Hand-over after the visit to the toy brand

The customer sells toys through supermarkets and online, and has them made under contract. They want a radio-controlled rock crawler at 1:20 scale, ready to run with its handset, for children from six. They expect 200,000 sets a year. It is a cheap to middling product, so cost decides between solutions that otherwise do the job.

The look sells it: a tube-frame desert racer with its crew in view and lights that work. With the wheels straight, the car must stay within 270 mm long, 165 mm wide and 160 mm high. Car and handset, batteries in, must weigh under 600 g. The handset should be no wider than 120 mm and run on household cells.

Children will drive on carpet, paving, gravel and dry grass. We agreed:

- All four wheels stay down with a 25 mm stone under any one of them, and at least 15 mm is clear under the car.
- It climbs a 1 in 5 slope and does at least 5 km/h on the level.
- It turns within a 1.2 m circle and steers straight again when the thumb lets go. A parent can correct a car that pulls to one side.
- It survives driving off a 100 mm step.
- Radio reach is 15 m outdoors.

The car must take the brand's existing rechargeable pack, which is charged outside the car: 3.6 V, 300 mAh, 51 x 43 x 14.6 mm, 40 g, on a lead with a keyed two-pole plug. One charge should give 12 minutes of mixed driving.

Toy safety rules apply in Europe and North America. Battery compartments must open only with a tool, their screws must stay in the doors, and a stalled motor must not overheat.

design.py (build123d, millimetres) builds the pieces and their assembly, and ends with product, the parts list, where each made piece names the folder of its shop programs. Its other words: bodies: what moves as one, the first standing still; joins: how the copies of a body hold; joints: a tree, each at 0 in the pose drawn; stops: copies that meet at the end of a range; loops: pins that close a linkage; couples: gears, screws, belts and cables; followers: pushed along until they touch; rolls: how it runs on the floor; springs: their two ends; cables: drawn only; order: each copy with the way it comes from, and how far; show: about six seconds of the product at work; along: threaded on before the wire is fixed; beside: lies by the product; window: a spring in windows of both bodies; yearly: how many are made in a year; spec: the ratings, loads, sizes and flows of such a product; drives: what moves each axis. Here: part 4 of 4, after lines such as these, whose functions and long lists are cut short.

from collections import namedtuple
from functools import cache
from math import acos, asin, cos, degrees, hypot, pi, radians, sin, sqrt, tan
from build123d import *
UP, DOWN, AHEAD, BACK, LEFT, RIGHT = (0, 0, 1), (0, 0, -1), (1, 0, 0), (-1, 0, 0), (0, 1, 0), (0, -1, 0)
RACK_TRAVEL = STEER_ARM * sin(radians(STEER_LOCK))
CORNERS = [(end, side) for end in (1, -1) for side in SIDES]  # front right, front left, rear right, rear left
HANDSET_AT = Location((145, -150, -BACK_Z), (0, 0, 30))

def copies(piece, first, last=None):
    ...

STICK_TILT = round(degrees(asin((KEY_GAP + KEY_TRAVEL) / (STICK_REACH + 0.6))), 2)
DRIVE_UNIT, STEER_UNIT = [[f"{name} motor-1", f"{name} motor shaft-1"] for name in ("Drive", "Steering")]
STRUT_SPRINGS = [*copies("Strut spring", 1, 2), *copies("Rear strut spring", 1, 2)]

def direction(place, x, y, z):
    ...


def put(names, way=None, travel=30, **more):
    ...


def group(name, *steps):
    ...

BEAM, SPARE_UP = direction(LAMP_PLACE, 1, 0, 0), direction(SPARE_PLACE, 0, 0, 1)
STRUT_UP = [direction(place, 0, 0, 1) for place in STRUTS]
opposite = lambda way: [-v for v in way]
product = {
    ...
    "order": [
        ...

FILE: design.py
        group("front axle", put("Front housing lower-1"), put("Trim lever-1", DOWN), put("Screw-24", DOWN), put("Centring spring-1", UP),
              put("Steering rack-1", UP), put("@knuckle 1", UP), put("@knuckle 2", UP), put("@steering train", UP), put("Front fork-1", UP),
              put("Front housing upper-1", path=[[0, 0, 11], [30, 0, 0], [0, 0, 40]]), put([*copies("Screw", 5, 8), *copies("Screw", 26, 27)], DOWN)),
        put("@front axle", AHEAD, 60),
        group("drive motor", put(DRIVE_UNIT), put("Motor pinion-2", LEFT, 10), put("Motor capacitor-2", RIGHT, 10)),
        group("drive gear", put("Gear pin-2"), put("Drive idler-1", LEFT, 15)),
        group("drive train", put("Rear shaft-1"), put("Axle gear-1", LEFT, 50), put("Rear hub-1", RIGHT), put("Rear hub-2", LEFT),
              put("@drive gear", RIGHT, 20), put("@drive motor", RIGHT, 20)),
        group("rear axle", put("Rear housing lower-1"), put("@drive train", UP), put("Rear fork-1", UP), put("Rear housing upper-1", UP, 40),
              put([*copies("Screw", 9, 12), *copies("Screw", 28, 29)], DOWN)),
        put("@rear axle", BACK, 60),
        put(["Pivot screw-1", "Pivot screw-3"], RIGHT),
        put(["Pivot screw-2", "Pivot screw-4"], LEFT),
        put(["Supply plug-1", "Lead plug-1"], path=[[5, 0, 0], [0, 0, 20]]),
        put("Drive plug-1", path=[[-5, 0, 0], [0, 0, 20]]),
        put("Tub lid-1", UP),
        put(copies("Screw", 13, 17), UP),
        *[step for k, ((_, s), up) in enumerate(zip(CORNERS, STRUT_UP), 1) for step in (
            group(f"strut {k}", put(f"Strut plunger-{k}"), put(STRUT_SPRINGS[k - 1], up, 40), put(f"Strut sleeve-{k}", up, 40), put(f"Piston screw-{k}", up),
                put(f"Strut cap-{k}", up)),
            put(f"@strut {k}", (0, s, 0)),
            put([f"Pivot screw-{k + 4}", f"Pivot screw-{k + 8}"], (0, s, 0)))],
        put("Lead plug-2", UP, 20),  # on the lamp's lead, threaded through the cockpit while the finished cage lies beside
        put("Cockpit-1", UP, 50),
        put(copies("Screw", 22, 23), UP, 40),
        group("lamp", put("Light bar-1"), put(copies("Lens", 1, 3), BEAM, 10), put("Lamp board-1", opposite(BEAM), 10), put("Lamp cover-1", opposite(BEAM), 10)),
        group("cage", put("Right cage side-1"), put("Cage spine-1", LEFT, 80), put("Grille-1", LEFT, 80),
              put("Spare wheel-1", path=[[10 * v for v in SPARE_UP], [0, 80, 0]]), put("Screw-25", opposite(SPARE_UP)), put("Roof-1", UP),
              put("Bonnet-1", UP), put("Wing-1", UP), put("@lamp", path=[[0, 3.5, 0], [30, 0, 15]]), put("Left cage side-1", LEFT), put("Right panel-1", RIGHT),
              put(copies("Short screw", 1, 2), RIGHT), put("Left panel-1", LEFT), put(copies("Short screw", 3, 4), LEFT)),
        put("@cage", UP, 80),
        put(copies("Long screw", 1, 2), RIGHT),
        put(copies("Long screw", 3, 4), LEFT),
        *[step for k, (_, s) in enumerate(CORNERS, 1) for step in (
            group(f"wheel {k}", put(f"Rim-{k}"), put(f"Tyre-{k}", (0, s, 0), 35)),
            put(f"@wheel {k}", (0, s, 0), 40),
            put(f"Screw-{k}", (0, s, 0)))],
        put("Battery pack-1", DOWN),
        put("Battery plug-1", path=[[0, 7.5, 0], [-1, 0, 0], [0, 0, -30]]),  # it is plugged in outside the bay, and the pair tucked in
        put("Battery door-1", path=[[-2, 0, 0], [0, 0, -20]]),
        put("Captive screw-1", DOWN),  # it cuts its way through the door's narrow hole once, as do those of the handset
        group("transmitter", put("Transmitter board-1"), *[put([f"Key switch-{k}", f"Key button-{k}"], UP, 10) for k in range(1, 5)], put("Indicator-1", UP, 10)),
        group("aerial", put("Aerial-1"), put("Aerial tip-1", direction(HANDSET_AT, 0, 1, 0), 15)),
        group("handset", put("Handset back-1"), put(["Minus contact-1", "Plus contact-1", "Bridge contact-1"], DOWN), put("@transmitter", UP),
              put("@aerial", UP), put(["Short screw-7", "Aerial screw-1"], UP), put(copies("Stick rocker", 1, 2), UP), put("Handset front-1", UP),
              put(copies("Screw", 18, 21), DOWN), put(copies("Stick cap", 1, 2), UP), put("Cell-1", DOWN), put("Cell-2", DOWN), put("Cell door-1", DOWN),
              put(copies("Countersunk screw", 1, 2), DOWN)),
        put("@handset", UP),
    ],
    "show": [
        {"light": True, "seconds": 0.4},
        {"move": {"drive stick": STICK_TILT}, "seconds": 0.2},
        {"move": {"drive": 360}, "seconds": 1.2},
        {"move": {"drive stick": 0, "steering stick": -STICK_TILT, "steering": RACK_TRAVEL}, "seconds": 0.5},
        {"move": {"steering stick": STICK_TILT, "steering": -RACK_TRAVEL}, "seconds": 0.6},
        {"move": {"steering stick": 0, "steering": 0, "front swing": 10, "front roll": 6}, "seconds": 0.8},
        {"move": {"front swing": 0, "front roll": 0, "rear swing": 6, "rear roll": -6}, "seconds": 0.8},
        {"move": {"rear swing": 0, "rear roll": 0, "drive stick": -STICK_TILT}, "seconds": 0.5},
        {"move": {"drive": 0}, "seconds": 1.2},
        {"move": {"drive stick": 0}, "seconds": 0.2},
    ],
    "spec": {"grams": 525, "volts": 3.6},  # an estimate: 420 g for the car with its battery, 105 g for the handset with its cells
}
